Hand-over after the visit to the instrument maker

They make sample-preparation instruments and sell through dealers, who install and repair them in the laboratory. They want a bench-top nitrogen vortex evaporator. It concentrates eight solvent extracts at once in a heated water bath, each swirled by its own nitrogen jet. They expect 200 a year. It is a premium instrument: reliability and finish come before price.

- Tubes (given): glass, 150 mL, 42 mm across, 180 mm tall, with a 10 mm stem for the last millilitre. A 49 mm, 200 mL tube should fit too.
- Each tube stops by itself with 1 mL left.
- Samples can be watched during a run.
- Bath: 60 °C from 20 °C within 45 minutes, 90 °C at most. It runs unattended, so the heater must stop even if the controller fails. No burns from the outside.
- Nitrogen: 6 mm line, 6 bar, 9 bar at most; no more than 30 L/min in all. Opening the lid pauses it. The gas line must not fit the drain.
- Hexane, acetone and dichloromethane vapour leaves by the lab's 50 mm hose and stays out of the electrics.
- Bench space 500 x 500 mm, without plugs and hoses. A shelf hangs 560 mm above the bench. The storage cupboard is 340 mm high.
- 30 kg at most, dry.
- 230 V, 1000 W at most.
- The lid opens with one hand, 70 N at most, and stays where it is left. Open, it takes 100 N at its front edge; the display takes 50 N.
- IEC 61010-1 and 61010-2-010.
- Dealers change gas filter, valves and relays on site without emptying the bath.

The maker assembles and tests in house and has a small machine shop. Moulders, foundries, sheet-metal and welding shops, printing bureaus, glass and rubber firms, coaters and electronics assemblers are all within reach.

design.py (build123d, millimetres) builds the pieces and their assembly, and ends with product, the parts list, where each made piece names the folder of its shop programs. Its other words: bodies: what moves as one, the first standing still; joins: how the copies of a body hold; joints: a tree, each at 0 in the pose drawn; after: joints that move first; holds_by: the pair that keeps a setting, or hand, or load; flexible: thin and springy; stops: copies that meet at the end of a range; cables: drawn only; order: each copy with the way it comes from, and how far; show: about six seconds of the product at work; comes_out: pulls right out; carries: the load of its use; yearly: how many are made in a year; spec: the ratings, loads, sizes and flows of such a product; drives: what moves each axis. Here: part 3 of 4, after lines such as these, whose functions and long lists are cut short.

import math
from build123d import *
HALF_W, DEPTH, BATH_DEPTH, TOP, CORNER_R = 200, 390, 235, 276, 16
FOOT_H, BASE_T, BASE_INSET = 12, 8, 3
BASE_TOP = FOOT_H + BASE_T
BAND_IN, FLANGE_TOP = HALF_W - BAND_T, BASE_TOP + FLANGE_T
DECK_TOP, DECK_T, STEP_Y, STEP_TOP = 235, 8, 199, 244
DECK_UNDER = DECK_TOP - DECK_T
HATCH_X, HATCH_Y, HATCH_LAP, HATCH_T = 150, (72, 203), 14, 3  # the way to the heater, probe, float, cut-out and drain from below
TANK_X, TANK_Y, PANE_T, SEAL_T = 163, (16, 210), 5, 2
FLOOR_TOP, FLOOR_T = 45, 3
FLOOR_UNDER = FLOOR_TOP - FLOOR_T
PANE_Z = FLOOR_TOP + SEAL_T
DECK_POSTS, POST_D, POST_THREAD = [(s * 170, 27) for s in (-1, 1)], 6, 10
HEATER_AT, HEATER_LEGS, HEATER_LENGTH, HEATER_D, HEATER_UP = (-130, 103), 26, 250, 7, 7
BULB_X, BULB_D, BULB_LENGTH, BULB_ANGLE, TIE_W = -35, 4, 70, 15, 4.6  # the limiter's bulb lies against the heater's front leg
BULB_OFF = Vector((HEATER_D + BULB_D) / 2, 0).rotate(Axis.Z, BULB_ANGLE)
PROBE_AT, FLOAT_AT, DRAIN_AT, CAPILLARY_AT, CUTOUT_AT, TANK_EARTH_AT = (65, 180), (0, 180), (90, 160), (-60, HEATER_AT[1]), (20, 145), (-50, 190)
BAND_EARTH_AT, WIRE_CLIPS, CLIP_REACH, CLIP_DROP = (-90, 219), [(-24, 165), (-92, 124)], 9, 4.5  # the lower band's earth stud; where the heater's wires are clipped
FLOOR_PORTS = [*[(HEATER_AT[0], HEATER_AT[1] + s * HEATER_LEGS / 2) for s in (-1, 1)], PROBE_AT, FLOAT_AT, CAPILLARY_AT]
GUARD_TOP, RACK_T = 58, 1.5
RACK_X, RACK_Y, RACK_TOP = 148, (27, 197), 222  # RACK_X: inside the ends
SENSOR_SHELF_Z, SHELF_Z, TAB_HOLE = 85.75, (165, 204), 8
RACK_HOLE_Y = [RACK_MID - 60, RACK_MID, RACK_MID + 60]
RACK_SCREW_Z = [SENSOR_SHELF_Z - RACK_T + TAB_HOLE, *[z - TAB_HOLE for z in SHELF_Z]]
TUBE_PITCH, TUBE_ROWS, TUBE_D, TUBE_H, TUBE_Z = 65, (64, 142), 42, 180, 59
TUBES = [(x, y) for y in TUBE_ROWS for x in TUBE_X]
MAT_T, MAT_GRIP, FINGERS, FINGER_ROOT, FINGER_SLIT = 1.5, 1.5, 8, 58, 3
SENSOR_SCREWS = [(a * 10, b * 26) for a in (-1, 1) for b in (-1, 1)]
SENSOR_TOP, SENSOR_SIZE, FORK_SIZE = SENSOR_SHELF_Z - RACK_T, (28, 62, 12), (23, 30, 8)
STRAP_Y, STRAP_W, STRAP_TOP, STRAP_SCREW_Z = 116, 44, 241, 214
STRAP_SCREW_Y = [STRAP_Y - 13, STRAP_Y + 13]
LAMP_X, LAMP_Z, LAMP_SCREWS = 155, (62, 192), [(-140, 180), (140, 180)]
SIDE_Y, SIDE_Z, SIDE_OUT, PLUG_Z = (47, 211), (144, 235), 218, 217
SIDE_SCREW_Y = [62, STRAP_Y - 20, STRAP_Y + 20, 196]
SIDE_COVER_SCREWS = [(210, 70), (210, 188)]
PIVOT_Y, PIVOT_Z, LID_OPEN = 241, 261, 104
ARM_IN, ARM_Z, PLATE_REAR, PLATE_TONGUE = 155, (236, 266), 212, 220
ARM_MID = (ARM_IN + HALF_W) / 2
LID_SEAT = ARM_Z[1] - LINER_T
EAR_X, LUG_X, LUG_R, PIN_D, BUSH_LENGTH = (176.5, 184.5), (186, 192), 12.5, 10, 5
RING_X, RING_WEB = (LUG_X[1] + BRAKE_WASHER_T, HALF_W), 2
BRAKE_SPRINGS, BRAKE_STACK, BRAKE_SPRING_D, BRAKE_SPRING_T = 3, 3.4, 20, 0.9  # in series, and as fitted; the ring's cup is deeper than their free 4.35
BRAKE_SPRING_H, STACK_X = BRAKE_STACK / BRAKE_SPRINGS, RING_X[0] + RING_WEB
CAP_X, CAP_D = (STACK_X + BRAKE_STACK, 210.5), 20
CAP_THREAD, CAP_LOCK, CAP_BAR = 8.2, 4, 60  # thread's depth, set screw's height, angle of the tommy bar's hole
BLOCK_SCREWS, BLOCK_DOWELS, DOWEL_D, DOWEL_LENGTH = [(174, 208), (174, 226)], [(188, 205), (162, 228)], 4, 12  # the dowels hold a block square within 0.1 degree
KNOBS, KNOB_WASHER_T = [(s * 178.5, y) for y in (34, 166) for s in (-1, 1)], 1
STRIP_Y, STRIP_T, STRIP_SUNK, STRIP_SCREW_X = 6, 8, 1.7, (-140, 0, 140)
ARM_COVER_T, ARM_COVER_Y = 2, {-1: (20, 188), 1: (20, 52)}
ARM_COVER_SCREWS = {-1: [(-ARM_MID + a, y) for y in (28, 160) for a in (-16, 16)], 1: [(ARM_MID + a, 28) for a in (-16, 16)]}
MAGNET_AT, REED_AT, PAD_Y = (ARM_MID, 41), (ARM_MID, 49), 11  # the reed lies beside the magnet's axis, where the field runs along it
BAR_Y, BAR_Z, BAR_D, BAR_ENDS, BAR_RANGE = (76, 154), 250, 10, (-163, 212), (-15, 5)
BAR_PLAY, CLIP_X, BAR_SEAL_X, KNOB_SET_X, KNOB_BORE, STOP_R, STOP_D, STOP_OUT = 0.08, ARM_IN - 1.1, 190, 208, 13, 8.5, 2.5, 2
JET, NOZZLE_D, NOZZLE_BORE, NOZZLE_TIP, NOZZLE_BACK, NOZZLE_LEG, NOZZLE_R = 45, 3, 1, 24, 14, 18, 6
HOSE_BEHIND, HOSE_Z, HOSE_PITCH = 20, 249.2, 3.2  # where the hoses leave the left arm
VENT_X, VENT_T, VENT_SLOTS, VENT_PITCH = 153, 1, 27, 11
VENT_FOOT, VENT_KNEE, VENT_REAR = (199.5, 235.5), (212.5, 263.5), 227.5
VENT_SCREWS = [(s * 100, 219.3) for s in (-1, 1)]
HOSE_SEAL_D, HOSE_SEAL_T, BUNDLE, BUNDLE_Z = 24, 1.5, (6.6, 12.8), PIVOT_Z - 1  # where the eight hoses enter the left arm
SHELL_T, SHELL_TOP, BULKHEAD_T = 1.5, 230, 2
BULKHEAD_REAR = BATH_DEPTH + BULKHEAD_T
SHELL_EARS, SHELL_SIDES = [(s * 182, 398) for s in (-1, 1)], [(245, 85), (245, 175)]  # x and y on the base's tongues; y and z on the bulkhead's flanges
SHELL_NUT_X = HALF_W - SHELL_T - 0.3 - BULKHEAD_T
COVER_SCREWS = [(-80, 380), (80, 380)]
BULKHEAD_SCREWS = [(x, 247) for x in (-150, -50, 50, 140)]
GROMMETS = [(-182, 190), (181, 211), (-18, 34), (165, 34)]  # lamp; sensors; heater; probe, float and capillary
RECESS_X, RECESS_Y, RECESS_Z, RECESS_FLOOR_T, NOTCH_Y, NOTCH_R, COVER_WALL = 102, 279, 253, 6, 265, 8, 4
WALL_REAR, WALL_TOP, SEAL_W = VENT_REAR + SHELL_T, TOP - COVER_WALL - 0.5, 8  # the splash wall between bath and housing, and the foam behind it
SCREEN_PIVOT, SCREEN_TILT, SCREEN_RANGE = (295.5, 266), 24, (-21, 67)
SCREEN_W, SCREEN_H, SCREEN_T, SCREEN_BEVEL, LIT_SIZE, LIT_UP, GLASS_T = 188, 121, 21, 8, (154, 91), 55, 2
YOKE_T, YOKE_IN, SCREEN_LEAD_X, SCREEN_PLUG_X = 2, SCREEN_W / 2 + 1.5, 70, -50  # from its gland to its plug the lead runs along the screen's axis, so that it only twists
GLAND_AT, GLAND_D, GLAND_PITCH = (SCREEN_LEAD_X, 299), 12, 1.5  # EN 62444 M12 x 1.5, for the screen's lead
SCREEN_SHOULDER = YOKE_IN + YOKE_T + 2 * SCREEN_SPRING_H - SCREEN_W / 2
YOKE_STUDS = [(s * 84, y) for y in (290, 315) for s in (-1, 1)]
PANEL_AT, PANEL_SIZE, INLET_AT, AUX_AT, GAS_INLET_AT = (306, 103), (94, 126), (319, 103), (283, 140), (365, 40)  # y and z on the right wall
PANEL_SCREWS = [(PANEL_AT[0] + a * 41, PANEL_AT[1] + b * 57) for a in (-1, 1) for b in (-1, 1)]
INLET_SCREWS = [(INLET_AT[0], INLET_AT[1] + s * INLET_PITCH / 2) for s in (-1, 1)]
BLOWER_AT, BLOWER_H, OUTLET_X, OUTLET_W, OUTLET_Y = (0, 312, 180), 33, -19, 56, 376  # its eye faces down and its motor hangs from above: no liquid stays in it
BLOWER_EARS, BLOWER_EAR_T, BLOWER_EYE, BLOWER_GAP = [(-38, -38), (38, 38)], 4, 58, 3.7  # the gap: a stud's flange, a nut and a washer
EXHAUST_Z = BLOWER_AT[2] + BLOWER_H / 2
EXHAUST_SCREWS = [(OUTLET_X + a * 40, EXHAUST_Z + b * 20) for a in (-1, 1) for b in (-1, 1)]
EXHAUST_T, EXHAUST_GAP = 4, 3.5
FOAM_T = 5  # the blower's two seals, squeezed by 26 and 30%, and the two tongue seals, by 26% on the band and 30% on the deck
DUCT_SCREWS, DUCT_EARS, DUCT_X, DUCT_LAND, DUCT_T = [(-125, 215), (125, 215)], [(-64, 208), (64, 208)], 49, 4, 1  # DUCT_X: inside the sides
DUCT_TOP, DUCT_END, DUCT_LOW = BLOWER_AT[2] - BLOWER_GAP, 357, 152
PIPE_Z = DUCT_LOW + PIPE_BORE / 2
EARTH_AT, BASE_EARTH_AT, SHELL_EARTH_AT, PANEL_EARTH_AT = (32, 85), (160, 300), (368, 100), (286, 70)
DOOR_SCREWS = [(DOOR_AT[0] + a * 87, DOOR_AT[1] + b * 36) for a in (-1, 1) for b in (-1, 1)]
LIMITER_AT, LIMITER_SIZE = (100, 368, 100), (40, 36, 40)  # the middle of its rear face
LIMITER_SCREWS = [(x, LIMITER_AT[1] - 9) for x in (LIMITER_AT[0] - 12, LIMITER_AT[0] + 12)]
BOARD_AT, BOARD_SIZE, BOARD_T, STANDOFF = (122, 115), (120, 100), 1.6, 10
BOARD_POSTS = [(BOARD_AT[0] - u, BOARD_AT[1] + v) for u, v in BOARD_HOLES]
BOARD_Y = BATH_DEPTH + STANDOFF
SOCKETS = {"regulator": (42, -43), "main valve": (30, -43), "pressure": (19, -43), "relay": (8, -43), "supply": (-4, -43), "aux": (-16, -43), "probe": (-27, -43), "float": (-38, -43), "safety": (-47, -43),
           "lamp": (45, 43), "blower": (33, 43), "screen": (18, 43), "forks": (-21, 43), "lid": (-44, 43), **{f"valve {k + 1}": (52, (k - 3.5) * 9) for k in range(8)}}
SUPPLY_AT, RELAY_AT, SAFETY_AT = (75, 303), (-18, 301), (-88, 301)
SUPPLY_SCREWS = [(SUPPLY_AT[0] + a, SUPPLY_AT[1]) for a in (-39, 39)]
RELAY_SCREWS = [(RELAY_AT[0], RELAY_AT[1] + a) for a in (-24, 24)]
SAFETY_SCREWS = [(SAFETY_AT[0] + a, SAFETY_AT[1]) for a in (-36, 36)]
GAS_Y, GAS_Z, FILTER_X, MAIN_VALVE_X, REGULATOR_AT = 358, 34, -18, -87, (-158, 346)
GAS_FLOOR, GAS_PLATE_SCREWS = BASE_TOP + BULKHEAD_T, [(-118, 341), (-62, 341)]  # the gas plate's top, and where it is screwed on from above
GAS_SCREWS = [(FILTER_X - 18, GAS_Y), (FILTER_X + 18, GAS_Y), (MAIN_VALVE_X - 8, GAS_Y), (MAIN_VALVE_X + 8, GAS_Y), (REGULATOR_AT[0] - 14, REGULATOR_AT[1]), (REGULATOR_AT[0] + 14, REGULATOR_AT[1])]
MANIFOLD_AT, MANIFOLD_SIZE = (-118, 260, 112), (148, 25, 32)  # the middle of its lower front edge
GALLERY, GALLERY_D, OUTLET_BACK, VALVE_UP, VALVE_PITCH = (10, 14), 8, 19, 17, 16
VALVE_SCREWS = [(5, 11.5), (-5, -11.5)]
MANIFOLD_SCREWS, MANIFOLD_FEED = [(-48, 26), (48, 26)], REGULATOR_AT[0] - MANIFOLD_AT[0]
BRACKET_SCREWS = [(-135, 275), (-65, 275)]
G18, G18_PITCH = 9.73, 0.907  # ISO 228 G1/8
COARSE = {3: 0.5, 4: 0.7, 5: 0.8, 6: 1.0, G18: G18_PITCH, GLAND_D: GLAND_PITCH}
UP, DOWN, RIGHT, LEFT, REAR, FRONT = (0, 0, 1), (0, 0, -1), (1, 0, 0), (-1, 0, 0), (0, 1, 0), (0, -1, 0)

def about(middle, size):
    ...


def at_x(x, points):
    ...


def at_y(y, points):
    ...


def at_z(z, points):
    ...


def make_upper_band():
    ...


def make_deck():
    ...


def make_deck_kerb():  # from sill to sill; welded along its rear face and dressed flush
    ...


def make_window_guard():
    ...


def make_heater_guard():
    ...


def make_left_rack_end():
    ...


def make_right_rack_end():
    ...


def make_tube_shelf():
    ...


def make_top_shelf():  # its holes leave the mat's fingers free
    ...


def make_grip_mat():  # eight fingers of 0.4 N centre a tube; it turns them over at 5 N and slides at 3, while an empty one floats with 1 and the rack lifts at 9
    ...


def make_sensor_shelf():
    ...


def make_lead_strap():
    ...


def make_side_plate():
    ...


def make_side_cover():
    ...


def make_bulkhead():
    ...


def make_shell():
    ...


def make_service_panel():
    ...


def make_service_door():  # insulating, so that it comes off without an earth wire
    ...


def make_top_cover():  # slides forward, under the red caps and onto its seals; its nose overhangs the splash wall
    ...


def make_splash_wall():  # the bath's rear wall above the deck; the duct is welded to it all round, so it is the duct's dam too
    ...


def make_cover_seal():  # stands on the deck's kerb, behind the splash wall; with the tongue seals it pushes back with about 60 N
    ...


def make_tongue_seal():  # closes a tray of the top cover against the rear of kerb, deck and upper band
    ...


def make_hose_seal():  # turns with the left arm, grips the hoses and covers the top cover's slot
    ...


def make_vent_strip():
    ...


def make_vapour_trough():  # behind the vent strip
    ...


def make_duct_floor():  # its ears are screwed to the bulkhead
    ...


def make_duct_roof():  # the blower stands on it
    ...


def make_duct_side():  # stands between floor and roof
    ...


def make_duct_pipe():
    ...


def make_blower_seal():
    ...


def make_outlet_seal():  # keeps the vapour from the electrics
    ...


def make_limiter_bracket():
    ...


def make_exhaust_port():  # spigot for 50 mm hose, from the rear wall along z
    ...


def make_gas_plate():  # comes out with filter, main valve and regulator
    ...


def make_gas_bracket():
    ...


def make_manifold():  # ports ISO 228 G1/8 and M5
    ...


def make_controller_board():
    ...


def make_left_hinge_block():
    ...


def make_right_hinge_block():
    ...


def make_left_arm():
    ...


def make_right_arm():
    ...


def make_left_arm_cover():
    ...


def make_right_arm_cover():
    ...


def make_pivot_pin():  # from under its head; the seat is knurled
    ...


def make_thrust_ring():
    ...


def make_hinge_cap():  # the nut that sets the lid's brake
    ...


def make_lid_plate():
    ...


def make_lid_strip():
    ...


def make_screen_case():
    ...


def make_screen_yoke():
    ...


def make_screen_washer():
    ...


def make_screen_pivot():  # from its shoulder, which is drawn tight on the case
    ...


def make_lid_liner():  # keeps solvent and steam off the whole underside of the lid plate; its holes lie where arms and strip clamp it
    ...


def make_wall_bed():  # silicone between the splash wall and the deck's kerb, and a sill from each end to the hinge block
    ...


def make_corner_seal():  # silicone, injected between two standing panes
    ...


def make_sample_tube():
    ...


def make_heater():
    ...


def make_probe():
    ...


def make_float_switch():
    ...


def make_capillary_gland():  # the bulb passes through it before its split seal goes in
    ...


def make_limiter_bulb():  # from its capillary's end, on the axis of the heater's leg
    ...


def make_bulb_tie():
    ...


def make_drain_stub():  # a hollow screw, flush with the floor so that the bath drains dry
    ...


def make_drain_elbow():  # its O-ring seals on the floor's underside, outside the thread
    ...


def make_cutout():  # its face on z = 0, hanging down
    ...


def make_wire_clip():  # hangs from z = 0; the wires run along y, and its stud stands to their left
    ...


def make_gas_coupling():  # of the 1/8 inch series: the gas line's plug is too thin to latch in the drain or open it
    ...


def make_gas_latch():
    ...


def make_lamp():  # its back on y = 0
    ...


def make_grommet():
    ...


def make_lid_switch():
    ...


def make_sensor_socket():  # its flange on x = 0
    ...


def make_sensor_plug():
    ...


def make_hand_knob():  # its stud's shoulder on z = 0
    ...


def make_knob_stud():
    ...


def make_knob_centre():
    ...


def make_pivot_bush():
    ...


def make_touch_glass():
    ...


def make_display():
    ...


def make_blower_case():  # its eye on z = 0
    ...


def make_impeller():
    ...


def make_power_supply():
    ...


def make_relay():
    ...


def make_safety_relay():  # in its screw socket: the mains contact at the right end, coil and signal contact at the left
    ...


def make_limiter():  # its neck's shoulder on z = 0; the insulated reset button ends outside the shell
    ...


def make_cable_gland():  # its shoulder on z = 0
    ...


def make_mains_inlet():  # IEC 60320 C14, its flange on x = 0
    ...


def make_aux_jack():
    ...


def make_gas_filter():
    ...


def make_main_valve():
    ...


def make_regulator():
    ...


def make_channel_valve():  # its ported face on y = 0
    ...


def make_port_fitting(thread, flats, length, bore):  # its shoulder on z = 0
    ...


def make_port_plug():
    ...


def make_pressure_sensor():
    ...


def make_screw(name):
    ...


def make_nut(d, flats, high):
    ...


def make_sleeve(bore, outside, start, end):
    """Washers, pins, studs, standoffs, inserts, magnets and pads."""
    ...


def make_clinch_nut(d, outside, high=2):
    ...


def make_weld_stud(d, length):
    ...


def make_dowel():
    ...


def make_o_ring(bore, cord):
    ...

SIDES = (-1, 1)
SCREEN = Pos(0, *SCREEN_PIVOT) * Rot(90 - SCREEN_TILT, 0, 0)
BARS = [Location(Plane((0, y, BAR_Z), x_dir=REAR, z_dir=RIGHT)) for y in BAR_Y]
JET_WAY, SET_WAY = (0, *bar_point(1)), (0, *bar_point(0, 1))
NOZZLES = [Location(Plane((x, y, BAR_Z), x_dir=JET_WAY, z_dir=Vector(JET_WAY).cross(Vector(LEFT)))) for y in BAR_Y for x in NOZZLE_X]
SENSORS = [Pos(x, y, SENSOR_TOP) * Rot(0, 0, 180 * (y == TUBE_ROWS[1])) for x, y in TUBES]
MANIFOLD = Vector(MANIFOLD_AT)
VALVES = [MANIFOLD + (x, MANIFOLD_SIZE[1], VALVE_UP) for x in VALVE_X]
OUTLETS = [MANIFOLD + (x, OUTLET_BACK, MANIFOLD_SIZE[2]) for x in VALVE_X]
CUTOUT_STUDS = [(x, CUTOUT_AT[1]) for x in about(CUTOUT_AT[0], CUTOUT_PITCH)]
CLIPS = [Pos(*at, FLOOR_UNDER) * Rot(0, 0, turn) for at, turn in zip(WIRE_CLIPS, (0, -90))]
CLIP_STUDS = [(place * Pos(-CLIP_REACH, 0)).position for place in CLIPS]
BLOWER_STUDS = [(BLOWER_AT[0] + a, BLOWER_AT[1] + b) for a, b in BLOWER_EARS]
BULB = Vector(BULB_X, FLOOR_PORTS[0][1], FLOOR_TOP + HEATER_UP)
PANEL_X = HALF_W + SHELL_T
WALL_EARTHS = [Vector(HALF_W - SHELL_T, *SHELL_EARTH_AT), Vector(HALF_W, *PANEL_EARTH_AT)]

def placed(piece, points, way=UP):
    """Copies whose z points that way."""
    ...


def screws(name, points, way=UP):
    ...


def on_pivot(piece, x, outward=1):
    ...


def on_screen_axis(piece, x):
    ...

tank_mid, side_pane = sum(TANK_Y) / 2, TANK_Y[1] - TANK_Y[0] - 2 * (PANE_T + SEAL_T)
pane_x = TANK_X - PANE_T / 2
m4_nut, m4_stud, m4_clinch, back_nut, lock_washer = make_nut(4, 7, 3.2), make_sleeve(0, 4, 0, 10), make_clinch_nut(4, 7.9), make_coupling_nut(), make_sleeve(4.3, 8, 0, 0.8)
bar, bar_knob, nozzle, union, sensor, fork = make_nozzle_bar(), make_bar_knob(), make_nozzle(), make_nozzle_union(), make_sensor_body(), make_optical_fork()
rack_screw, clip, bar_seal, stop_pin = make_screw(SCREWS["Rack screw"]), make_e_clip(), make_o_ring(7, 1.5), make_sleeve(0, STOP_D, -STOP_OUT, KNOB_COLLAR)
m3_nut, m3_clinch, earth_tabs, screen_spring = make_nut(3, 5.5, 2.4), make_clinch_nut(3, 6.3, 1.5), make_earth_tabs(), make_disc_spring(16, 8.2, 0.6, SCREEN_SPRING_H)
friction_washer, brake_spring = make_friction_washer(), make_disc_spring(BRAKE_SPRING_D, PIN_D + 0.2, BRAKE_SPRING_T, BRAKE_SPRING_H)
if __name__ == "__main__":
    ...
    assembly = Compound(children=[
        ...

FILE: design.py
        *placed(make_corner_seal(), [(s * pane_x, y, PANE_Z) for y in about(tank_mid, side_pane + SEAL_T) for s in SIDES]),  # Corner seal
        Pos(*HEATER_AT, FLOOR_TOP) * make_heater(),  # Heater-1
        Pos(*CAPILLARY_AT, FLOOR_TOP) * make_capillary_gland(),  # Capillary gland-1
        Pos(BULB) * make_limiter_bulb(),  # Limiter bulb-1
        *placed(make_bulb_tie(), [BULB + (x, 0, 0) for x in about(BULB_LENGTH / 2, 46)]),  # Bulb tie
        Pos(*PROBE_AT, FLOOR_TOP) * make_probe(),  # Temperature probe-1
        Pos(*FLOAT_AT, FLOOR_TOP) * make_float_switch(),  # Float switch-1
        Pos(*DRAIN_AT, FLOOR_TOP) * make_drain_stub(),  # Drain stub-1
        Pos(*DRAIN_AT, FLOOR_UNDER) * make_drain_elbow(),  # Drain elbow-1
        *placed(make_o_ring(12, 1.5), at_z(FLOOR_TOP + 0.6, FLOOR_PORTS) + at_z(FLOOR_UNDER - 0.6, [DRAIN_AT])),  # Floor O-ring
        *placed(make_nut(12, 18, 6), at_z(FLOOR_UNDER, FLOOR_PORTS), DOWN),  # Floor nut
        Pos(*CUTOUT_AT, FLOOR_UNDER) * make_cutout(),  # Thermal cut-out-1
        *placed(make_weld_stud(3, 6), at_z(FLOOR_UNDER, CUTOUT_STUDS), DOWN),  # Cut-out stud
        *placed(m3_nut, at_z(FLOOR_UNDER - 1.6, CUTOUT_STUDS), DOWN),  # Cut-out nut
        *placed(make_weld_stud(3, 8), CLIP_STUDS, DOWN),  # Clip stud
        *[place * make_wire_clip() for place in CLIPS],  # Wire clip
        *placed(m3_nut, [p - (0, 0, 3) for p in CLIP_STUDS], DOWN),  # Clip nut
        *placed(make_weld_stud(4, 8), at_z(FLOOR_UNDER, [TANK_EARTH_AT]), DOWN),  # Tank earth stud
        *placed(earth_tabs, at_z(FLOOR_UNDER - 0.8, [TANK_EARTH_AT]), DOWN),  # Earth tabs
        *placed(lock_washer, at_z(FLOOR_UNDER - 1.8, [TANK_EARTH_AT]), DOWN),  # Earth washer
        *placed(m4_nut, at_z(FLOOR_UNDER - 2.6, [TANK_EARTH_AT]), DOWN),  # Earth nut
        make_heater_guard(),  # Heater guard-1
        make_window_guard(),  # Window guard-1
        make_upper_band(),  # Upper band-1

        Pos(0, 0, DECK_UNDER) * make_deck(),  # Deck-1
        Pos(0, BATH_DEPTH, DECK_TOP) * make_deck_kerb(),  # Deck kerb-1
        *screws("Deck post screw", at_z(DECK_TOP - 0.04, DECK_POSTS)),  # Deck post screw
        Pos(*REED_AT, DECK_UNDER) * make_lid_switch(),  # Lid switch-1

        Pos(-RACK_X - RACK_T, 0, 0) * make_left_rack_end(),  # Left rack end-1
        Pos(RACK_X, 0, 0) * make_right_rack_end(),  # Right rack end-1
        Pos(0, 0, SENSOR_SHELF_Z) * make_sensor_shelf(),  # Sensor shelf-1
        Pos(0, 0, SHELF_Z[0]) * make_tube_shelf(),  # Tube shelf-1
        Pos(0, 0, SHELF_Z[1]) * make_top_shelf(),  # Top shelf-1
        *[c for s in SIDES for c in placed(rack_screw, [(s * (RACK_X + RACK_T), y, z) for y in RACK_HOLE_Y[::2] for z in RACK_SCREW_Z], (s, 0, 0))],  # Rack screw
        *[c for z in RACK_SCREW_Z for s in SIDES for c in placed(m3_clinch, [(s * (RACK_X - RACK_T), y, z) for y in RACK_HOLE_Y[::2]], (-s, 0, 0))],  # Rack nut
        Pos(0, 0, SHELF_Z[1] - RACK_T - MAT_T) * make_grip_mat(),  # Grip mat-1
        *[place * sensor for place in SENSORS],  # Sensor body
        *[place * fork for place in SENSORS],  # Optical fork
        *screws("Sensor screw", [(x + a, y + b, SENSOR_SHELF_Z) for x, y in TUBES for a, b in SENSOR_SCREWS]),  # Sensor screw
        make_lead_strap(),  # Lead strap-1
        *screws("Strap screw", [(RACK_X - RACK_T, y, STRAP_SCREW_Z) for y in STRAP_SCREW_Y], LEFT),  # Strap screw
        *placed(m3_clinch, [(RACK_X + RACK_T, y, STRAP_SCREW_Z) for y in STRAP_SCREW_Y], RIGHT),  # Strap nut
        *placed(make_sample_tube(), at_z(TUBE_Z, TUBES)),  # Sample tube
        make_side_plate(),  # Side plate-1
        *screws("Side plate screw", [(PANEL_X, y, PLUG_Z) for y in SIDE_SCREW_Y[::3]], RIGHT),  # Side plate screw
        Pos(PANEL_X, STRAP_Y, PLUG_Z) * make_sensor_socket(),  # Sensor socket-1
        *screws("Socket screw", [(PANEL_X + 1.5, y, PLUG_Z) for y in SIDE_SCREW_Y[1:3]], RIGHT),  # Socket screw
        Pos(PANEL_X, STRAP_Y, PLUG_Z) * make_sensor_plug(),  # Sensor plug-1
        *placed(m3_clinch, at_z(SIDE_Z[0] + 2 + SHELL_T, SIDE_COVER_SCREWS)),  # Side cover nut
        make_side_cover(),  # Side cover-1
        *screws("Side cover screw", at_z(SIDE_Z[0], SIDE_COVER_SCREWS), DOWN),  # Side cover screw

        make_left_hinge_block(),  # Left hinge block-1
        make_right_hinge_block(),  # Right hinge block-1
        *screws("Block screw", [(s * BLOCK_SCREWS[0][0], BLOCK_SCREWS[0][1], STEP_TOP - 5.2) for s in SIDES]),  # Block screw
        *screws("Deck screw", [(s * BLOCK_SCREWS[1][0], BLOCK_SCREWS[1][1], STEP_TOP - 5.2) for s in SIDES]),  # Deck screw
        *placed(make_dowel(), [(s * x, y, DECK_TOP - DOWEL_LENGTH / 2) for s in SIDES for x, y in BLOCK_DOWELS]),  # Block dowel
        *on_pivot(make_pivot_bush(), (sum(LUG_X) - BUSH_LENGTH) / 2),  # Pivot bush
        make_left_arm(),  # Left arm-1
        make_right_arm(),  # Right arm-1
        Pos(-ARM_MID, 0, ARM_Z[0]) * make_left_arm_cover(),  # Left arm cover-1
        Pos(ARM_MID, 0, ARM_Z[0]) * make_right_arm_cover(),  # Right arm cover-1
        *screws("Arm cover screw", at_z(ARM_Z[0] - 0.4, ARM_COVER_SCREWS[-1] + ARM_COVER_SCREWS[1]), DOWN),  # Arm cover screw
        Pos(*MAGNET_AT, ARM_Z[0] + ARM_COVER_T) * make_sleeve(0, 10, 0, 3),  # Lid magnet-1
        *placed(make_sleeve(0, 8, -1, 0), [(s * ARM_MID, PAD_Y, ARM_Z[0]) for s in SIDES]),  # Lid pad
        *on_pivot(make_pivot_pin(), EAR_X[0]),  # Pivot pin
        *on_pivot(friction_washer, EAR_X[1]),  # Friction washer
        *on_pivot(friction_washer, LUG_X[1]),  # Friction washer
        *on_pivot(make_thrust_ring(), RING_X[0]),  # Thrust ring
        *[c for k in range(BRAKE_SPRINGS) for c in on_pivot(brake_spring, STACK_X + (k + k % 2) * BRAKE_SPRING_H, (-1) ** k)],  # Disc spring
        *on_pivot(make_hinge_cap(), CAP_X[0]),  # Hinge cap
        *placed(make_screw("ISO4026 M3x6"), [(s * (CAP_X[0] + CAP_LOCK), PIVOT_Y + 9, PIVOT_Z) for s in SIDES], REAR),  # Cap lock
        Pos(0, 0, ARM_Z[1]) * make_lid_plate(),  # Lid plate-1
        Pos(0, 0, LID_SEAT) * make_lid_liner(),  # Lid liner-1
        Pos(0, STRIP_Y, LID_SEAT) * make_lid_strip(),  # Lid strip-1
        Pos(-ARM_IN, PIVOT_Y, PIVOT_Z) * make_hose_seal(),  # Hose seal-1
        *screws("Strip screw", [(x, STRIP_Y, TOP - STRIP_SUNK) for x in STRIP_SCREW_X]),  # Strip screw
        *placed(make_sleeve(5.3, 10, 0, KNOB_WASHER_T), at_z(TOP - KNOB_WASHER_T, KNOBS)),  # Knob washer
        *placed(make_hand_knob(), at_z(TOP, KNOBS)),  # Hand knob
        *placed(make_knob_stud(), at_z(TOP, KNOBS)),  # Knob stud
        *placed(make_knob_centre(), at_z(TOP, KNOBS)),  # Knob centre
        *[place * bar for place in BARS],  # Nozzle bar
        *[place * Pos(0, 0, CLIP_X) * clip for place in BARS],  # Bar clip
        *[place * Pos(0, 0, BAR_SEAL_X) * bar_seal for place in BARS],  # Bar O-ring
        *[place * Pos(0, 0, HALF_W + 0.1) * bar_knob for place in BARS],  # Bar knob
        *[place * Pos(0, -STOP_R, HALF_W + 0.1) * stop_pin for place in BARS],  # Stop pin
        *screws("Knob screw", [(KNOB_SET_X, y, BAR_Z + 6.5) for y in BAR_Y]),  # Knob screw
        *[place * nozzle for place in NOZZLES],  # Nozzle
        *[place * Pos(-NOZZLE_BACK, NOZZLE_LEG) * Rot(-90, 0, 0) * union for place in NOZZLES],  # Nozzle union
        *screws("Nozzle screw", [place.position + Vector(SET_WAY) * 4.5 for place in NOZZLES], SET_WAY),  # Nozzle screw

        make_bulkhead(),  # Bulkhead-1
        *screws("Bulkhead screw", at_z(BASE_TOP + BULKHEAD_T, BULKHEAD_SCREWS)),  # Bulkhead screw
        *placed(make_clinch_nut(5, 8.7), [(s * BLOCK_SCREWS[1][0], BLOCK_SCREWS[1][1], DECK_UNDER - BULKHEAD_T) for s in SIDES], DOWN),  # Deck nut
        *placed(m4_stud, at_y(BATH_DEPTH, [EARTH_AT]), REAR),  # Bulkhead stud
        *placed(m4_clinch, at_y(BATH_DEPTH, DUCT_EARS), FRONT),  # Ear nut
        *placed(earth_tabs, at_y(BULKHEAD_REAR, [EARTH_AT]), REAR),  # Earth tabs
        *placed(lock_washer, at_y(BULKHEAD_REAR + 1, [EARTH_AT]), REAR),  # Earth washer
        *placed(m4_nut, at_y(BULKHEAD_REAR + 1.8, [EARTH_AT]), REAR),  # Earth nut
        *placed(make_sleeve(3, 4.2, 0, STANDOFF), at_y(BATH_DEPTH, BOARD_POSTS), REAR),  # Standoff
        *placed(make_grommet(), at_y(BATH_DEPTH, GROMMETS), REAR),  # Grommet
        Pos(0, BATH_DEPTH, 0) * make_lamp(),  # Lamp-1
        *screws("Lamp screw", at_y(BULKHEAD_REAR, LAMP_SCREWS), REAR),  # Lamp screw
        Location(Plane((BOARD_AT[0], BOARD_Y, BOARD_AT[1]), x_dir=LEFT, z_dir=REAR)) * make_controller_board(),  # Controller board-1
        *screws("Board screw", at_y(BOARD_Y + BOARD_T, BOARD_POSTS), REAR),  # Board screw
        *placed(make_weld_stud(3, 12), at_z(DUCT_TOP, BLOWER_STUDS)),  # Blower stud
        *placed(m3_nut, at_z(DUCT_TOP + 0.8, BLOWER_STUDS) + at_z(BLOWER_AT[2] + BLOWER_EAR_T, BLOWER_STUDS)),  # Blower nut
        *placed(make_sleeve(3.2, 7, 0, 0.5), at_z(BLOWER_AT[2], BLOWER_STUDS), DOWN),  # Blower washer
        Pos(BLOWER_AT) * make_blower_case(),  # Blower case-1
        Pos(BLOWER_AT) * Pos(0, 0, BLOWER_H) * Rot(0, 180, 0) * make_impeller(),  # Impeller-1
        Pos(*BLOWER_AT[:2], DUCT_TOP) * make_blower_seal(),  # Blower seal-1
        make_vapour_trough(),  # Vapour trough-1
        make_splash_wall(),  # Splash wall-1
        Pos(0, 0, DECK_TOP) * make_wall_bed(),  # Wall bed-1
        Pos(0, WALL_REAR, 0) * make_cover_seal(),  # Cover seal-1
        *[Pos(0, BATH_DEPTH - 0.2 + FOAM_T / 2, 0) * Rot(0, 0, turn) * make_tongue_seal() for turn in (180, 0)],  # Tongue seal
        make_duct_floor(),  # Duct floor-1
        make_duct_roof(),  # Duct roof-1
        *placed(make_duct_side(), [(-DUCT_X - DUCT_T, 0, 0), (DUCT_X, 0, 0)]),  # Duct side
        *placed(make_duct_pipe(), [(0, DUCT_END + DUCT_T, PIPE_Z)], REAR),  # Duct pipe
        *screws("Duct screw", at_z(DECK_TOP + SHELL_T, DUCT_SCREWS)),  # Duct screw
        *screws("Ear screw", at_y(BULKHEAD_REAR + DUCT_T, DUCT_EARS), REAR),  # Ear screw
        *placed(m3_clinch, at_z(VENT_KNEE[1] - VENT_T - SHELL_T, VENT_SCREWS), DOWN),  # Vent nut
        make_vent_strip(),  # Vent strip-1
        *screws("Vent screw", at_z(VENT_KNEE[1], VENT_SCREWS)),  # Vent screw
        *placed(earth_tabs, at_z(BASE_TOP, [BASE_EARTH_AT])),  # Earth tabs
        *placed(lock_washer, at_z(BASE_TOP + 1, [BASE_EARTH_AT])),  # Earth washer
        *screws("Earth screw", at_z(BASE_TOP + 1.8, [BASE_EARTH_AT])),  # Earth screw
        Pos(*SUPPLY_AT, BASE_TOP) * make_power_supply(),  # Power supply-1
        *screws("Supply screw", at_z(FOOT_H, SUPPLY_SCREWS), DOWN),  # Supply screw
        Pos(*RELAY_AT, BASE_TOP) * make_relay(),  # Heater relay-1
        Pos(*SAFETY_AT, BASE_TOP) * make_safety_relay(),  # Safety relay-1
        *screws("Relay screw", at_z(BASE_TOP + 3, RELAY_SCREWS + SAFETY_SCREWS)),  # Relay screw
        make_limiter_bracket(),  # Limiter bracket-1
        *screws("Limiter screw", at_z(BASE_TOP + BULKHEAD_T, LIMITER_SCREWS)),  # Limiter screw
        *placed(make_limiter(), [LIMITER_AT], REAR),  # Limiter
        *placed(make_nut(10, 16, 5), [Vector(LIMITER_AT) + (0, BULKHEAD_T, 0)], REAR),  # Limiter nut
        Pos(0, 0, BASE_TOP) * make_gas_plate(),  # Gas plate-1
        *screws("Gas plate screw", at_z(GAS_FLOOR, GAS_PLATE_SCREWS)),  # Gas plate screw
        Pos(FILTER_X, GAS_Y, GAS_FLOOR) * make_gas_filter(),  # Gas filter-1
        Pos(MAIN_VALVE_X, GAS_Y, GAS_FLOOR) * make_main_valve(),  # Main valve-1
        Pos(*REGULATOR_AT, GAS_FLOOR) * make_regulator(),  # Regulator-1
        *screws("Gas screw", at_z(BASE_TOP, GAS_SCREWS), DOWN),  # Gas screw
        make_gas_bracket(),  # Gas bracket-1
        *placed(m4_clinch, at_z(BASE_TOP + BULKHEAD_T, BRACKET_SCREWS)),  # Bracket nut
        *screws("Bracket screw", at_z(FOOT_H, BRACKET_SCREWS), DOWN),  # Bracket screw
        Pos(MANIFOLD) * make_manifold(),  # Manifold-1
        *screws("Manifold screw", [MANIFOLD + (a, -BULKHEAD_T, b) for a, b in MANIFOLD_SCREWS], FRONT),  # Manifold screw
        *placed(make_channel_valve(), VALVES),  # Channel valve
        *screws("Valve screw", [p + (a, 7, b) for p in VALVES for a, b in VALVE_SCREWS], REAR),  # Valve screw
        *placed(make_port_fitting(5, 8, 14, 2), OUTLETS),  # Outlet fitting
        *placed(make_port_fitting(G18, 13, 16, 4), [MANIFOLD + (MANIFOLD_FEED, GALLERY[0], 0)], DOWN),  # Feed fitting
        *placed(make_port_plug(), [MANIFOLD + (-MANIFOLD_SIZE[0] / 2, *GALLERY)], LEFT),  # Port plug
        *placed(make_pressure_sensor(), [MANIFOLD + (MANIFOLD_SIZE[0] / 2, *GALLERY)], RIGHT),  # Pressure sensor

        make_shell(),  # Shell-1
        *[c for s in SIDES for c in placed(m4_clinch, at_x(s * SHELL_NUT_X, SHELL_SIDES), (-s, 0, 0))],  # Shell nut
        *placed(m4_clinch, at_z(SHELL_TOP - SHELL_T, COVER_SCREWS), DOWN),  # Cover nut
        *screws("Shell screw", at_z(BASE_TOP + SHELL_T, SHELL_EARS)),  # Shell screw
        *[c for s in SIDES for c in screws("Shell screw", at_x(s * HALF_W, SHELL_SIDES), (s, 0, 0))],  # Shell screw
        *placed(make_gas_coupling(), at_x(HALF_W, [GAS_INLET_AT]), RIGHT),  # Gas coupling
        *placed(make_gas_latch(), at_x(HALF_W, [GAS_INLET_AT]), RIGHT),  # Gas latch
        *placed(back_nut, at_x(HALF_W - SHELL_T, [GAS_INLET_AT]), LEFT),  # Gas coupling nut
        Pos(HALF_W, 0, 0) * make_service_panel(),  # Service panel-1
        *screws("Panel screw", at_x(PANEL_X, PANEL_SCREWS), RIGHT),  # Panel screw
        *placed(m3_clinch, at_x(HALF_W - SHELL_T, PANEL_SCREWS), LEFT),  # Panel nut
        *placed(m4_stud, [p + (SHELL_T, 0, 0) for p in WALL_EARTHS], LEFT),  # Wall stud
        *placed(earth_tabs, WALL_EARTHS, LEFT),  # Earth tabs
        *placed(lock_washer, [p - (1, 0, 0) for p in WALL_EARTHS], LEFT),  # Earth washer
        *placed(m4_nut, [p - (1.8, 0, 0) for p in WALL_EARTHS], LEFT),  # Earth nut
        *placed(m4_stud, at_z(BASE_TOP, [BAND_EARTH_AT])),  # Band stud
        *placed(earth_tabs, at_z(FLANGE_TOP, [BAND_EARTH_AT])),  # Earth tabs
        *placed(lock_washer, at_z(FLANGE_TOP + 1, [BAND_EARTH_AT])),  # Earth washer
        *placed(m4_nut, at_z(FLANGE_TOP + 1.8, [BAND_EARTH_AT])),  # Earth nut
        *placed(m3_clinch, at_x(HALF_W, INLET_SCREWS), LEFT),  # Inlet nut
        Pos(PANEL_X, *INLET_AT) * make_mains_inlet(),  # Mains inlet-1
        *screws("Inlet screw", at_x(PANEL_X + 3, INLET_SCREWS), RIGHT),  # Inlet screw
        *placed(make_aux_jack(), at_x(PANEL_X, [AUX_AT]), RIGHT),  # Aux jack
        *placed(make_nut(8, 13, 4), at_x(HALF_W, [AUX_AT]), LEFT),  # Aux nut
        *placed(make_exhaust_port(), [(OUTLET_X, DEPTH, EXHAUST_Z)], REAR),  # Exhaust port
        *placed(make_outlet_seal(), [(OUTLET_X, OUTLET_Y + EXHAUST_GAP, EXHAUST_Z)], FRONT),  # Outlet seal
        *screws("Exhaust screw", at_y(DEPTH + EXHAUST_T, EXHAUST_SCREWS), REAR),  # Exhaust screw
        *placed(m3_clinch, at_y(DEPTH - SHELL_T, EXHAUST_SCREWS), FRONT),  # Exhaust nut
        Pos(0, DEPTH, 0) * make_service_door(),  # Service door-1
        *screws("Door screw", at_y(DEPTH + HATCH_T, DOOR_SCREWS), REAR),  # Door screw
        *placed(m3_clinch, at_y(DEPTH - SHELL_T, DOOR_SCREWS), FRONT),  # Door nut
        make_top_cover(),  # Top cover-1
        *screws("Cover screw", at_z(RECESS_Z - 17, COVER_SCREWS)),  # Cover screw
        *placed(make_cable_gland(), at_z(RECESS_Z - RECESS_FLOOR_T, [GLAND_AT]), DOWN),  # Screen gland
        make_screen_yoke(),  # Screen yoke-1
        *placed(make_sleeve(0, 3, 0, 15), at_z(RECESS_Z + YOKE_T, YOKE_STUDS), DOWN),  # Yoke stud
        *placed(make_sleeve(3.2, 7, 0, 0.5), at_z(RECESS_Z - RECESS_FLOOR_T, YOKE_STUDS), DOWN),  # Yoke washer
        *placed(make_nut(3, 5.5, 4), at_z(RECESS_Z - RECESS_FLOOR_T - 0.5, YOKE_STUDS), DOWN),  # Yoke nut
        SCREEN * make_screen_case(),  # Screen case-1
        SCREEN * Pos(0, 0, SCREEN_T / 2 - GLASS_T) * make_touch_glass(),  # Touch glass-1
        SCREEN * Pos(0, 0, SCREEN_T / 2 - GLASS_T) * make_display(),  # Display-1
        *on_screen_axis(make_screen_washer(), SCREEN_W / 2),  # Screen washer
        *on_screen_axis(screen_spring, YOKE_IN + YOKE_T),  # Screen spring
        *[placed(screen_spring, at_x(s * (SCREEN_W / 2 + SCREEN_SHOULDER), [SCREEN_PIVOT]), (-s, 0, 0))[0] for s in SIDES],  # Screen spring
        *on_screen_axis(make_screen_pivot(), SCREEN_W / 2),  # Screen pivot
    ])

# ================================================================ hoses and wires
def lead(d, finish, *runs):
    """A hose or wire through corners, each rounded to 3.4 diameters. A run is (body, corner, corner, ...)."""
    bodies, points = zip(*[(run[0], Vector(p)) for run in runs for p in run[1:]])
    ways = [(b - a).normalized() for a, b in zip(points, points[1:])]
    through = [(bodies[0], points[0], ways[0])]
    for body, p, a, b in zip(bodies[1:], points[1:], ways, ways[1:]):
        back = 3.4 * d * math.tan(math.radians(a.get_angle(b)) / 2)
        through += [(body, q, way) for q, way in ((p - a * back, a), (p + b * back, b))[back < 0.5:] if (q - through[-1][1]).length > 0.5]
    through.append((bodies[-1], points[-1], ways[-1]))
    return {"d": d, "finish": finish, "through": [[body, [round(v, 2) for v in p], [round(v, 3) for v in way]] for body, p, way in through]}


def wire(d, colour, *corners):
    return lead(d, f"{colour} plastic", ("frame", *corners))


def pair(colour, *corners):
    """A switch's two leads, side by side."""
    return [wire(1.5, colour, *[Vector(p) + (s * 0.8, 0, s * 0.8) for p in corners]) for s in SIDES]


def to_board(socket, y, shift=0):
    """The last two corners of a wire that comes along the plane y to its plug on the board."""
    x, z = BOARD_AT[0] - SOCKETS[socket][0] + shift, BOARD_AT[1] + SOCKETS[socket][1]
    return (x, y, z), (x, BOARD_Y + BOARD_T, z)


def gas_hose(k):
    """Channel k: from its outlet, along the lid's axis, forward in the left arm and behind its bar to the nozzle."""
    row, place = divmod(k, 4)
    out, union = OUTLETS[4 * row + 3 - place], (NOZZLES[k] * Pos(-NOZZLE_BACK, NOZZLE_LEG + 12)).position
    up = (1.5 - place) * HOSE_PITCH
    x, y, axis_y, down_x = -171.5 + 3.5 * row, BAR_Y[row] + HOSE_BEHIND, PIVOT_Y + 1.7 - 3.4 * row, -100 + up
    axis_z, z = BUNDLE_Z + up, HOSE_Z + up
    return lead(3, "white plastic", ("frame", out + (0, 0, 14), out + (0, 0, 24), (down_x, axis_y + (8, 4)[row], (238, 225)[row]), (down_x, axis_y, axis_z)),
                ("lid", (HOSE_SEAL_T - ARM_IN, axis_y, axis_z), (x, axis_y, axis_z), (x, 226, axis_z), (x, 196, z), (x, y, z), (union.X - 28, y, z)),
                (("front bar", "rear bar")[row], union + (-9, 0, 0), union))


def fork_lead(k):
    """From fork k between the rows to the rack's right end, up under the strap and down into the plug."""
    row, place = divmod(k, 4)
    (x, y), way, start = TUBES[k], 1 - 2 * row, SENSOR_TOP - 4
    lane, z, ribbon = sum(TUBE_ROWS) / 2 - way * 1.1, start - 2.2 * (3 - place), STRAP_Y + (k - 3.5) * 2.4
    return wire(2, "black", (x, y + way * FORK_SIZE[1] / 2, start), (x, lane, start), (x + 10, lane, start), *([(x + 24, lane, z), (117, lane, z)] if place < 3 else [(117, lane, z)]), (138, ribbon, 70),
                (153.2, ribbon, 70), (153.2, ribbon, 237.7), (207, ribbon, 237.7), (207, ribbon, PLUG_Z + 7))


def valve_lead(k):
    p, y = VALVES[k], 356 - 2.6 * k
    x, _, z = to_board(f"valve {k + 1}", y)[0]
    return wire(2.4, "black", p + (0, 42, 0), (p.X, y, p.Z), (5, y, p.Z), (50, y, z), *to_board(f"valve {k + 1}", y))


def through_clips(s):
    """The corners of a heater wire from the bulkhead through both clips; s is -1 for the live and 1 for the neutral."""
    (x, _), (end, y), z, off = *WIRE_CLIPS, FLOOR_UNDER - CLIP_DROP, s * 1.3
    return HEATER_HOLE + (s * 1.8, 24, -1.2), HEATER_HOLE + (s * 1.8, -20, -1.2), (x + off, 185, z), (x + off, y - off, z), (end - 15, y - off, z)


def coiled(x, y, z, turns):
    """The corners of a coiled lead, 22 across, that winds down about (x, y)."""
    return [(x + a * 11, y + b * 11, z - 1.1 * k) for k, (a, b) in enumerate([(1, -1), (1, 1), (-1, 1), (-1, -1)] * turns)][:-1]


TERMINAL_Z = FLOOR_TOP - 14
HEAT_A, HEAT_B = [(x, y, TERMINAL_Z) for x, y in FLOOR_PORTS[:2]]
SUPPLY_L, SUPPLY_N, SUPPLY_EARTH, SUPPLY_0V, SUPPLY_24V = [Vector(SUPPLY_AT[0] + 57, SUPPLY_AT[1] + (2 - k) * 9.5, BASE_TOP + 18) for k in range(5)]
RELAY_IN, RELAY_OUT, RELAY_CONTROL = [Vector(RELAY_AT[0] + a * 14, RELAY_AT[1] + b * 22, BASE_TOP + 23) for a, b in ((1, -1), (-1, -1), (1, 1))]
SIGNAL, (COIL_PLUS, COIL_MINUS), (CONTACT_IN, CONTACT_OUT) = [[Vector(SAFETY_AT[0] + x, SAFETY_AT[1] + y, BASE_TOP + 30) for y in (-6, 6)] for x in (-26, -19, 24)]
LIMITER_OUT, LIMITER_IN = [Vector(LIMITER_AT) + (x, -LIMITER_SIZE[1] - 7, 0) for x in (-12, 12)]
CUTOUT_FRONT, CUTOUT_REAR = [Vector(CUTOUT_AT[0], y, FLOOR_UNDER - 10) for y in about(CUTOUT_AT[1], 28)]
BULB_END, CAPILLARY_END = BULB + (0, BULB_OFF.X, BULB_OFF.Y), Vector(LIMITER_AT) - (0, LIMITER_SIZE[1] / 2, LIMITER_SIZE[2] / 2)
INLET_EARTH, INLET_N, INLET_L = [Vector(PANEL_X - 49, INLET_AT[0], INLET_AT[1] + z) for z in (-18, 0, 18)]
EARTH_TABS = [Vector(EARTH_AT[0] + a, BULKHEAD_REAR + 9, EARTH_AT[1] + b) for a in (-9, 9) for b in (-3.5, 3.5)]
BASE_TABS = [Vector(BASE_EARTH_AT[0] + a, BASE_EARTH_AT[1] + b, BASE_TOP + 9) for a in (-9, 9) for b in (-3.5, 3.5)]

TANK_TAB, BAND_TAB = Vector(*TANK_EARTH_AT, 35) + (-12, 3.5, 0), Vector(*BAND_EARTH_AT, FLANGE_TOP + 7) + (9, -4, 0)
SHELL_TAB, PANEL_TAB = WALL_EARTHS[0] + (-9, -9, -3.5), WALL_EARTHS[1] + (-9, 9, -3.5)
(LAMP_HOLE, SENSOR_HOLE, HEATER_HOLE, PROBE_HOLE) = [Vector(x, BATH_DEPTH, z) for x, z in GROMMETS]
DISPLAY_PLUG = [(SCREEN * Pos(SCREEN_PLUG_X, up, 0)).position for up in (LIT_UP - 35, 0)]

# Rails. 230 V, 4.4 A: C14 inlet (switch, two 6.3 A fuses, filter) -> 24 V supply, and -> limiter (16 A) -> solid-state relay (25 A) -> safety relay (8 A) -> heater (3.9 A) -> neutral; 1 mm2 wire;
# earth to the bulkhead's stud, from there to supply, tank and base, from the tank to the lower band with its drain coupling, and from the base to shell and service panel.
# 24 V, 30 mA from the board's J22 -> float -> cut-out -> the safety relay's coil -> transistor Q14, which is off in reset. The board drops the relay, and keeps it off, when the bath rises 5 K over its setting,
# as with a shorted solid-state relay. Whatever the board does, the heater stops with 12 mm of water still over it, or at 96 C, where the cut-out stays open until its button is pressed;
# the relay's second contact tells the board's float input. Should the float stick, the limiter's bulb, which is tied to the element, trips at 120 C and stays off until its button is pressed.
# 24 V, 4.5 A from the supply -> board J1: blower 0.8 A (PWM and speed signal), display 0.3 A (serial), lamp 0.25 A, regulator 0.12 A (0-10 V from the amplifier),
# eight channel valves 0.1 A each (transistors Q1 to Q8), lamp (Q9), main valve 0.2 A (Q10), solid-state relay's input (Q11) and alarm output (Q12).
# 5 V, 0.5 A from the board's converter: forks' emitters, pressure sensor, buzzer. 3.3 V, 0.1 A: controller, forks' receivers, probe, safety relay's contact and lid switch, each on an input of its own.
# Plugs: JST VH for the supply, XH for every 24 V load and the ten-way lead of the forks, PH for probe, pressure sensor, safety relay's contact and lid switch; like plugs have their supply on like pins.
# There is no stop button or brake: the lid switch pauses the gas, and every valve shuts without power.
CABLES = [
    *[gas_hose(k) for k in range(8)],
    wire(6, "blue", (HALF_W - 10, *GAS_INLET_AT), (168, *GAS_INLET_AT), (140, GAS_Y + 2, GAS_Z), (60, GAS_Y + 2, GAS_Z), (35, GAS_Y, GAS_Z), (FILTER_X + 35, GAS_Y, GAS_Z)),
    wire(6, "blue", (FILTER_X - 35, GAS_Y, GAS_Z), (MAIN_VALVE_X + 26, GAS_Y, GAS_Z)),
    wire(6, "blue", (MAIN_VALVE_X - 26, GAS_Y, GAS_Z), (REGULATOR_AT[0] + 34, GAS_Y, GAS_Z)),
    wire(6, "blue", (REGULATOR_AT[0], REGULATOR_AT[1] - 34, GAS_Z), (REGULATOR_AT[0], MANIFOLD.Y + GALLERY[0], GAS_Z), MANIFOLD + (MANIFOLD_FEED, GALLERY[0], -16)),
    lead(1.5, "stainless steel", ("frame", BULB_END, BULB_END - (8, 0, 0), (*CAPILLARY_AT, BULB_END.Z), (*CAPILLARY_AT, 21), (140, 125, 21), (140, 178, 21), PROBE_HOLE + (0, -33, -3), PROBE_HOLE + (0, 28, -3),
                                  (145, 276, 38), (145, 330, 38), (140, CAPILLARY_END.Y, 62), (CAPILLARY_END.X, CAPILLARY_END.Y, 62), CAPILLARY_END)),
    *[fork_lead(k) for k in range(8)],
    *[valve_lead(k) for k in range(8)],
    wire(2.5, "brown", INLET_L, INLET_L + (-20.5, 0, 0), SUPPLY_L + (0, 0, 30), SUPPLY_L),
    wire(2.5, "blue", INLET_N, INLET_N + (-20.5, 0, 0), SUPPLY_N + (0, 0, 30), SUPPLY_N),
    wire(2.5, "green", INLET_EARTH, INLET_EARTH + (-10, 0, 0), (125, 298, 88.5), (EARTH_TABS[3].X, 298, 88.5), EARTH_TABS[3]),
    wire(2.5, "green", SUPPLY_EARTH, (SUPPLY_EARTH.X, SUPPLY_EARTH.Y, 58), (EARTH_TABS[2].X, SUPPLY_EARTH.Y, 58), (EARTH_TABS[2].X, 262, EARTH_TABS[2].Z), EARTH_TABS[2]),
    wire(2.5, "green", EARTH_TABS[0], EARTH_TABS[0] + (0, 16, 0), HEATER_HOLE + (0, 27, 24), HEATER_HOLE + (0, 27, 2.2), HEATER_HOLE + (0, -15, 2.2), (TANK_EARTH_AT[0] + 9, TANK_EARTH_AT[1] + 15, 35), (TANK_EARTH_AT[0] + 9, TANK_EARTH_AT[1] + 4, 35)),
    wire(2.5, "green", TANK_TAB, (BAND_TAB.X, TANK_TAB.Y, BAND_TAB.Z), BAND_TAB),
    wire(2.5, "green", EARTH_TABS[1], EARTH_TABS[1] + (0, 10, 0), (5, 256, 75), (5, 247, 44), (BASE_TABS[0].X, 247, 44), BASE_TABS[0] + (0, 0, 15), BASE_TABS[0]),
    wire(2.5, "green", BASE_TABS[2], (BASE_TABS[2].X, PANEL_TAB.Y, PANEL_TAB.Z), PANEL_TAB),
    wire(2.5, "green", BASE_TABS[3], BASE_TABS[3] + (0, 0, 18), (BASE_TABS[3].X, SHELL_TAB.Y, 60), (BASE_TABS[3].X, SHELL_TAB.Y, SHELL_TAB.Z), SHELL_TAB),
    wire(2.5, "brown", SUPPLY_L, SUPPLY_L + (0, 0, 20), (LIMITER_IN.X, 307, 68), (LIMITER_IN.X, 307, LIMITER_IN.Z), LIMITER_IN),
    wire(2.5, "brown", LIMITER_OUT, (LIMITER_OUT.X, 307, LIMITER_OUT.Z), (LIMITER_OUT.X, 307, 63), (20, 307, 63), RELAY_IN + (0, 0, 20), RELAY_IN),
    wire(2.5, "brown", RELAY_OUT, RELAY_OUT + (0, 0, 19), CONTACT_IN + (0, 0, 12), CONTACT_IN),
    wire(2.5, "brown", CONTACT_OUT, CONTACT_OUT + (0, 0, 26), (-26, 263, 76), *through_clips(-1), Vector(HEAT_B) + (3, 0, -1)),
    wire(2.5, "blue", SUPPLY_N, SUPPLY_N + (0, 0, 18), (12, SUPPLY_N.Y, 56), (12, 263, 56), *through_clips(1), (-111, 95, TERMINAL_Z - 1), Vector(HEAT_A) + (3, 0, -1)),
    wire(1.5, "red", *to_board("safety", 260, 1.2)[::-1], PROBE_HOLE + (1, 25, 2), PROBE_HOLE + (1, -36, 2), (FLOAT_AT[0], 199, TERMINAL_Z), (FLOAT_AT[0], FLOAT_AT[1] + 3, TERMINAL_Z)),
    wire(1.5, "red", (FLOAT_AT[0], FLOAT_AT[1] - 3, TERMINAL_Z), (FLOAT_AT[0], 168, TERMINAL_Z), CUTOUT_REAR + (0, 9, 0), CUTOUT_REAR),
    wire(1.5, "red", CUTOUT_FRONT, CUTOUT_FRONT - (0, 10, 0), CUTOUT_FRONT + (26, -10, 0), (CUTOUT_AT[0] + 26, 195, 33), PROBE_HOLE + (2.6, -40, -0.4), PROBE_HOLE + (2.6, 19, -0.4), PROBE_HOLE + (2.6, 19, 19),
         (-42, 254, 53), (-42, 270, 55), (COIL_PLUS.X, 270, 66), COIL_PLUS + (0, 0, 16), COIL_PLUS),
    wire(1.5, "black", COIL_MINUS, COIL_MINUS + (0, 0, 32), (100, 300, 80), (168, 296, 80), *to_board("safety", 270, -1.2)),
    *[wire(1.5, "grey", p, (p.X, p.Y, 97), (20, y, 97), (to_board("float", y, shift)[0][0], y, 97), *to_board("float", y, shift)) for p, y, shift in zip(SIGNAL, (272, 274), SIDES)],
    wire(2.2, "red", SUPPLY_24V, SUPPLY_24V + (0, 0, 34), (BOARD_AT[0] + 6, 262, 72), to_board("supply", 262, 2)[1]),
    wire(2.2, "black", SUPPLY_0V, SUPPLY_0V + (0, 0, 34), (BOARD_AT[0] + 2, 280, 72), to_board("supply", 262, -2)[1]),
    wire(2.4, "grey", RELAY_CONTROL, RELAY_CONTROL + (0, 0, 29), (40, 292, 72), *to_board("relay", 292)),
    wire(3, "grey", (REGULATOR_AT[0] + 22, 332, 95), (-40, 332, 95), (10, 274, 72), *to_board("regulator", 274)),
    wire(2.4, "black", (MAIN_VALVE_X, GAS_Y - 11, 68), (MAIN_VALVE_X, 322, 68), (-20, 322, 68), (20, 280, 76), (60, 280, 76), *to_board("main valve", 280)),
    wire(2.4, "black", MANIFOLD + (MANIFOLD_SIZE[0] / 2 + 45, *GALLERY), (14, 270, 126), (32, 286, 72), *to_board("pressure", 286)),
    wire(2.4, "grey", (PANEL_X - 13, *AUX_AT), (170, *AUX_AT), (155, 283, 72), (138, 270, 72), to_board("aux", 270)[1]),
    wire(2.4, "grey", (PROBE_AT[0] + 3, PROBE_AT[1], TERMINAL_Z), (PROBE_HOLE.X - 1.5, PROBE_AT[1], TERMINAL_Z), PROBE_HOLE + (-1.5, -15, 0), PROBE_HOLE + (-1.5, 31, 0), *to_board("probe", 266)),
    wire(2.4, "black", (-LAMP_X, 227, LAMP_HOLE.Z - 4), LAMP_HOLE + (0, -8, 0), LAMP_HOLE + (0, 25, 0), (LAMP_HOLE.X + 10, 284, 220), (77, 284, 220), (77, 264, 185), *to_board("lamp", 264)),
    wire(3, "black", Vector(BLOWER_AT) + (47, 0, BLOWER_H - 8), (89, BLOWER_AT[1], BLOWER_AT[2] + BLOWER_H - 8), *to_board("blower", 285)),
    wire(4, "grey", (PANEL_X - 22, STRAP_Y + 15, PLUG_Z), (SENSOR_HOLE.X - 1.3, 180, SENSOR_HOLE.Z), SENSOR_HOLE + (-1.3, 40, 0), *to_board("forks", 275)),
    *pair("grey", (REED_AT[0], REED_AT[1] + 11.5, 224), (REED_AT[0], 74, 224), (170, 92, 224), (170, 150, 224), (SENSOR_HOLE.X + 2.4, 195, SENSOR_HOLE.Z + 0.5), SENSOR_HOLE + (2.4, 30, 0.5), *to_board("lid", 265)),
    lead(3, "black plastic", ("screen", *DISPLAY_PLUG), ("frame", (*GLAND_AT, SCREEN_PIVOT[1]), (*GLAND_AT, RECESS_Z - 8), (*GLAND_AT, 213), *coiled(120, GLAND_AT[1] + 11, 213, 5), *to_board("screen", 275))),  # draws out to 350: plugged with the cover raised
]


# ================================================================ product
def copies(name, *numbers):
    """copies("Foot", 4) gives all four; copies("Foot", 3, 4) the third to the fourth."""
    return [f"{name}-{k}" for k in range(numbers[0] if len(numbers) == 2 else 1, numbers[-1] + 1)]


def made(name, material, finish, **more):
    return {name: {"folder": name.lower().replace(" ", "_"), "material": material, "finish": finish, **more}}


def bought(name, what, finish=None, material=None, grams=None, threads=None):
    return {name: {key: value for key, value in (("bought", what), ("finish", finish), ("material", material), ("grams", grams), ("threads", threads)) if value}}


def thread(male, d, pitch, start, end, x=0, y=0):
    return {"male": male, "d": d, "pitch": pitch, "from": [x, y, start], "to": [x, y, end]}


def put(what, way=None, travel=30, **more):
    return {"put": [what] if isinstance(what, str) else what, **({"from": list(way), "travel": travel} if way else {}), **more}


def group(name, steps, way, travel, **more):
    return [{"group": name, "steps": steps}, put("@" + name, way, travel, **more)]


def studded(piece, *fasteners):
    """The steps for a sheet and what is pressed into it: (copies, the side they come from)."""
    return [put(piece), *[put(what, way, 16) for what, way in fasteners]]


def shelf_steps(piece, k):
    return studded(piece, (copies("Rack nut", 4 * k + 1, 4 * k + 2), RIGHT), (copies("Rack nut", 4 * k + 3, 4 * k + 4), LEFT))


def earth_steps(k, last, way):
    return [put(f"Earth tabs-{k}", way), put(f"Earth washer-{k}", way), put(last, way)]


def arm_steps(s):
    side, k, out = ("Left", "Right")[s > 0], 1 + (s > 0), (s, 0, 0)
    inside = put("Lid magnet-1", DOWN) if s > 0 else put("Hose seal-1", RIGHT)
    brake = [f"Friction washer-{k + 2}", f"Thrust ring-{k}", *[f"Disc spring-{k + 2 * n}" for n in range(BRAKE_SPRINGS)], f"Hinge cap-{k}"]
    steps = [put(f"{side} arm-1"), put(f"Pivot pin-{k}", (-s, 0, 0), 60), put(f"Friction washer-{k}", out), inside, put(f"{side} arm cover-1", DOWN),
             put(copies("Arm cover screw", *((5, 6) if s > 0 else (1, 4))), DOWN), put(f"Lid pad-{k}", DOWN)]
    return [*group(f"{side.lower()} arm", steps, None, 0, path=[[-s * 26, 0, 0], [0, 0, 60]]), *[put(c, out) for c in brake], put(f"Cap lock-{k}", REAR)]


def bar_steps(k):
    four = (4 * k - 3, 4 * k)
    return [*group(f"bar {k}", [put(f"Nozzle bar-{k}"), put(f"Bar O-ring-{k}", RIGHT)], RIGHT, 400), put(f"Bar clip-{k}", UP),
            *group(f"bar knob {k}", [put(f"Bar knob-{k}"), put(f"Stop pin-{k}", LEFT)], RIGHT, 30), put(f"Knob screw-{k}", UP),
            put(copies("Nozzle", *four), -Vector(JET_WAY), 45), put(copies("Nozzle screw", *four), SET_WAY), put(copies("Nozzle union", *four), None, path=[[-12, 0, 0], [0, 0, 30]])]


def bar_copies(k):
    return [f"{name}-{k}" for name in ("Nozzle bar", "Bar clip", "Bar O-ring", "Bar knob", "Stop pin", "Knob screw")] + [c for name in ("Nozzle", "Nozzle union", "Nozzle screw") for c in copies(name, 4 * k - 3, 4 * k)]


STEEL, STAINLESS, SHEET_ALU, ALU = "steel DC01", "stainless steel 304", "aluminium 5052-H32", "aluminium 6061-T6"
WHITE, SILVER, BRIGHT = "#ececee paint", "#bdbec0 paint", "aluminium"
KNOB, BLOWER, TOUCH = "ribbed knob 32 with M5 shoulder stud", "brushless blower motor 97 x 33, 24 V 19 W, ball bearings", "7-inch serial touch display 24 V 7 W"
CONNECTOR = "12-way keyed panel connector pair 50 V 2 A"
GAS_COUPLING, DRAIN_COUPLING = "self-closing 1/8 inch panel coupling M14 x 1, 6 mm push-in, 10 bar", "self-closing 1/4 inch panel coupling M14 x 1, barb for 8 mm bore"
GLAND = lambda x=0, y=0: thread(True, 12, 1, 0, -10, x, y)
UNDER = lambda d, depth, pitch: [thread(False, d, COARSE[d], 0, depth, x) for x in about(0, pitch)]

product = {
    "name": "Eight-place nitrogen vortex evaporator",
    "yearly": 200,
    "pieces": {
        **made("Base plate", ALU, "black paint"), **made("Lower band", SHEET_ALU, SILVER), **made("Band flange", SHEET_ALU, SILVER), **made("Upper band", SHEET_ALU, SILVER), **made("Deck", SHEET_ALU, SILVER),
        **made("Window guard", "acrylic", "clear"), **made("Tank floor", STAINLESS, "stainless steel"), **made("Tank spacer", "phenolic laminate", "black plastic"), **made("Floor hatch", "PC V0", "black plastic"),
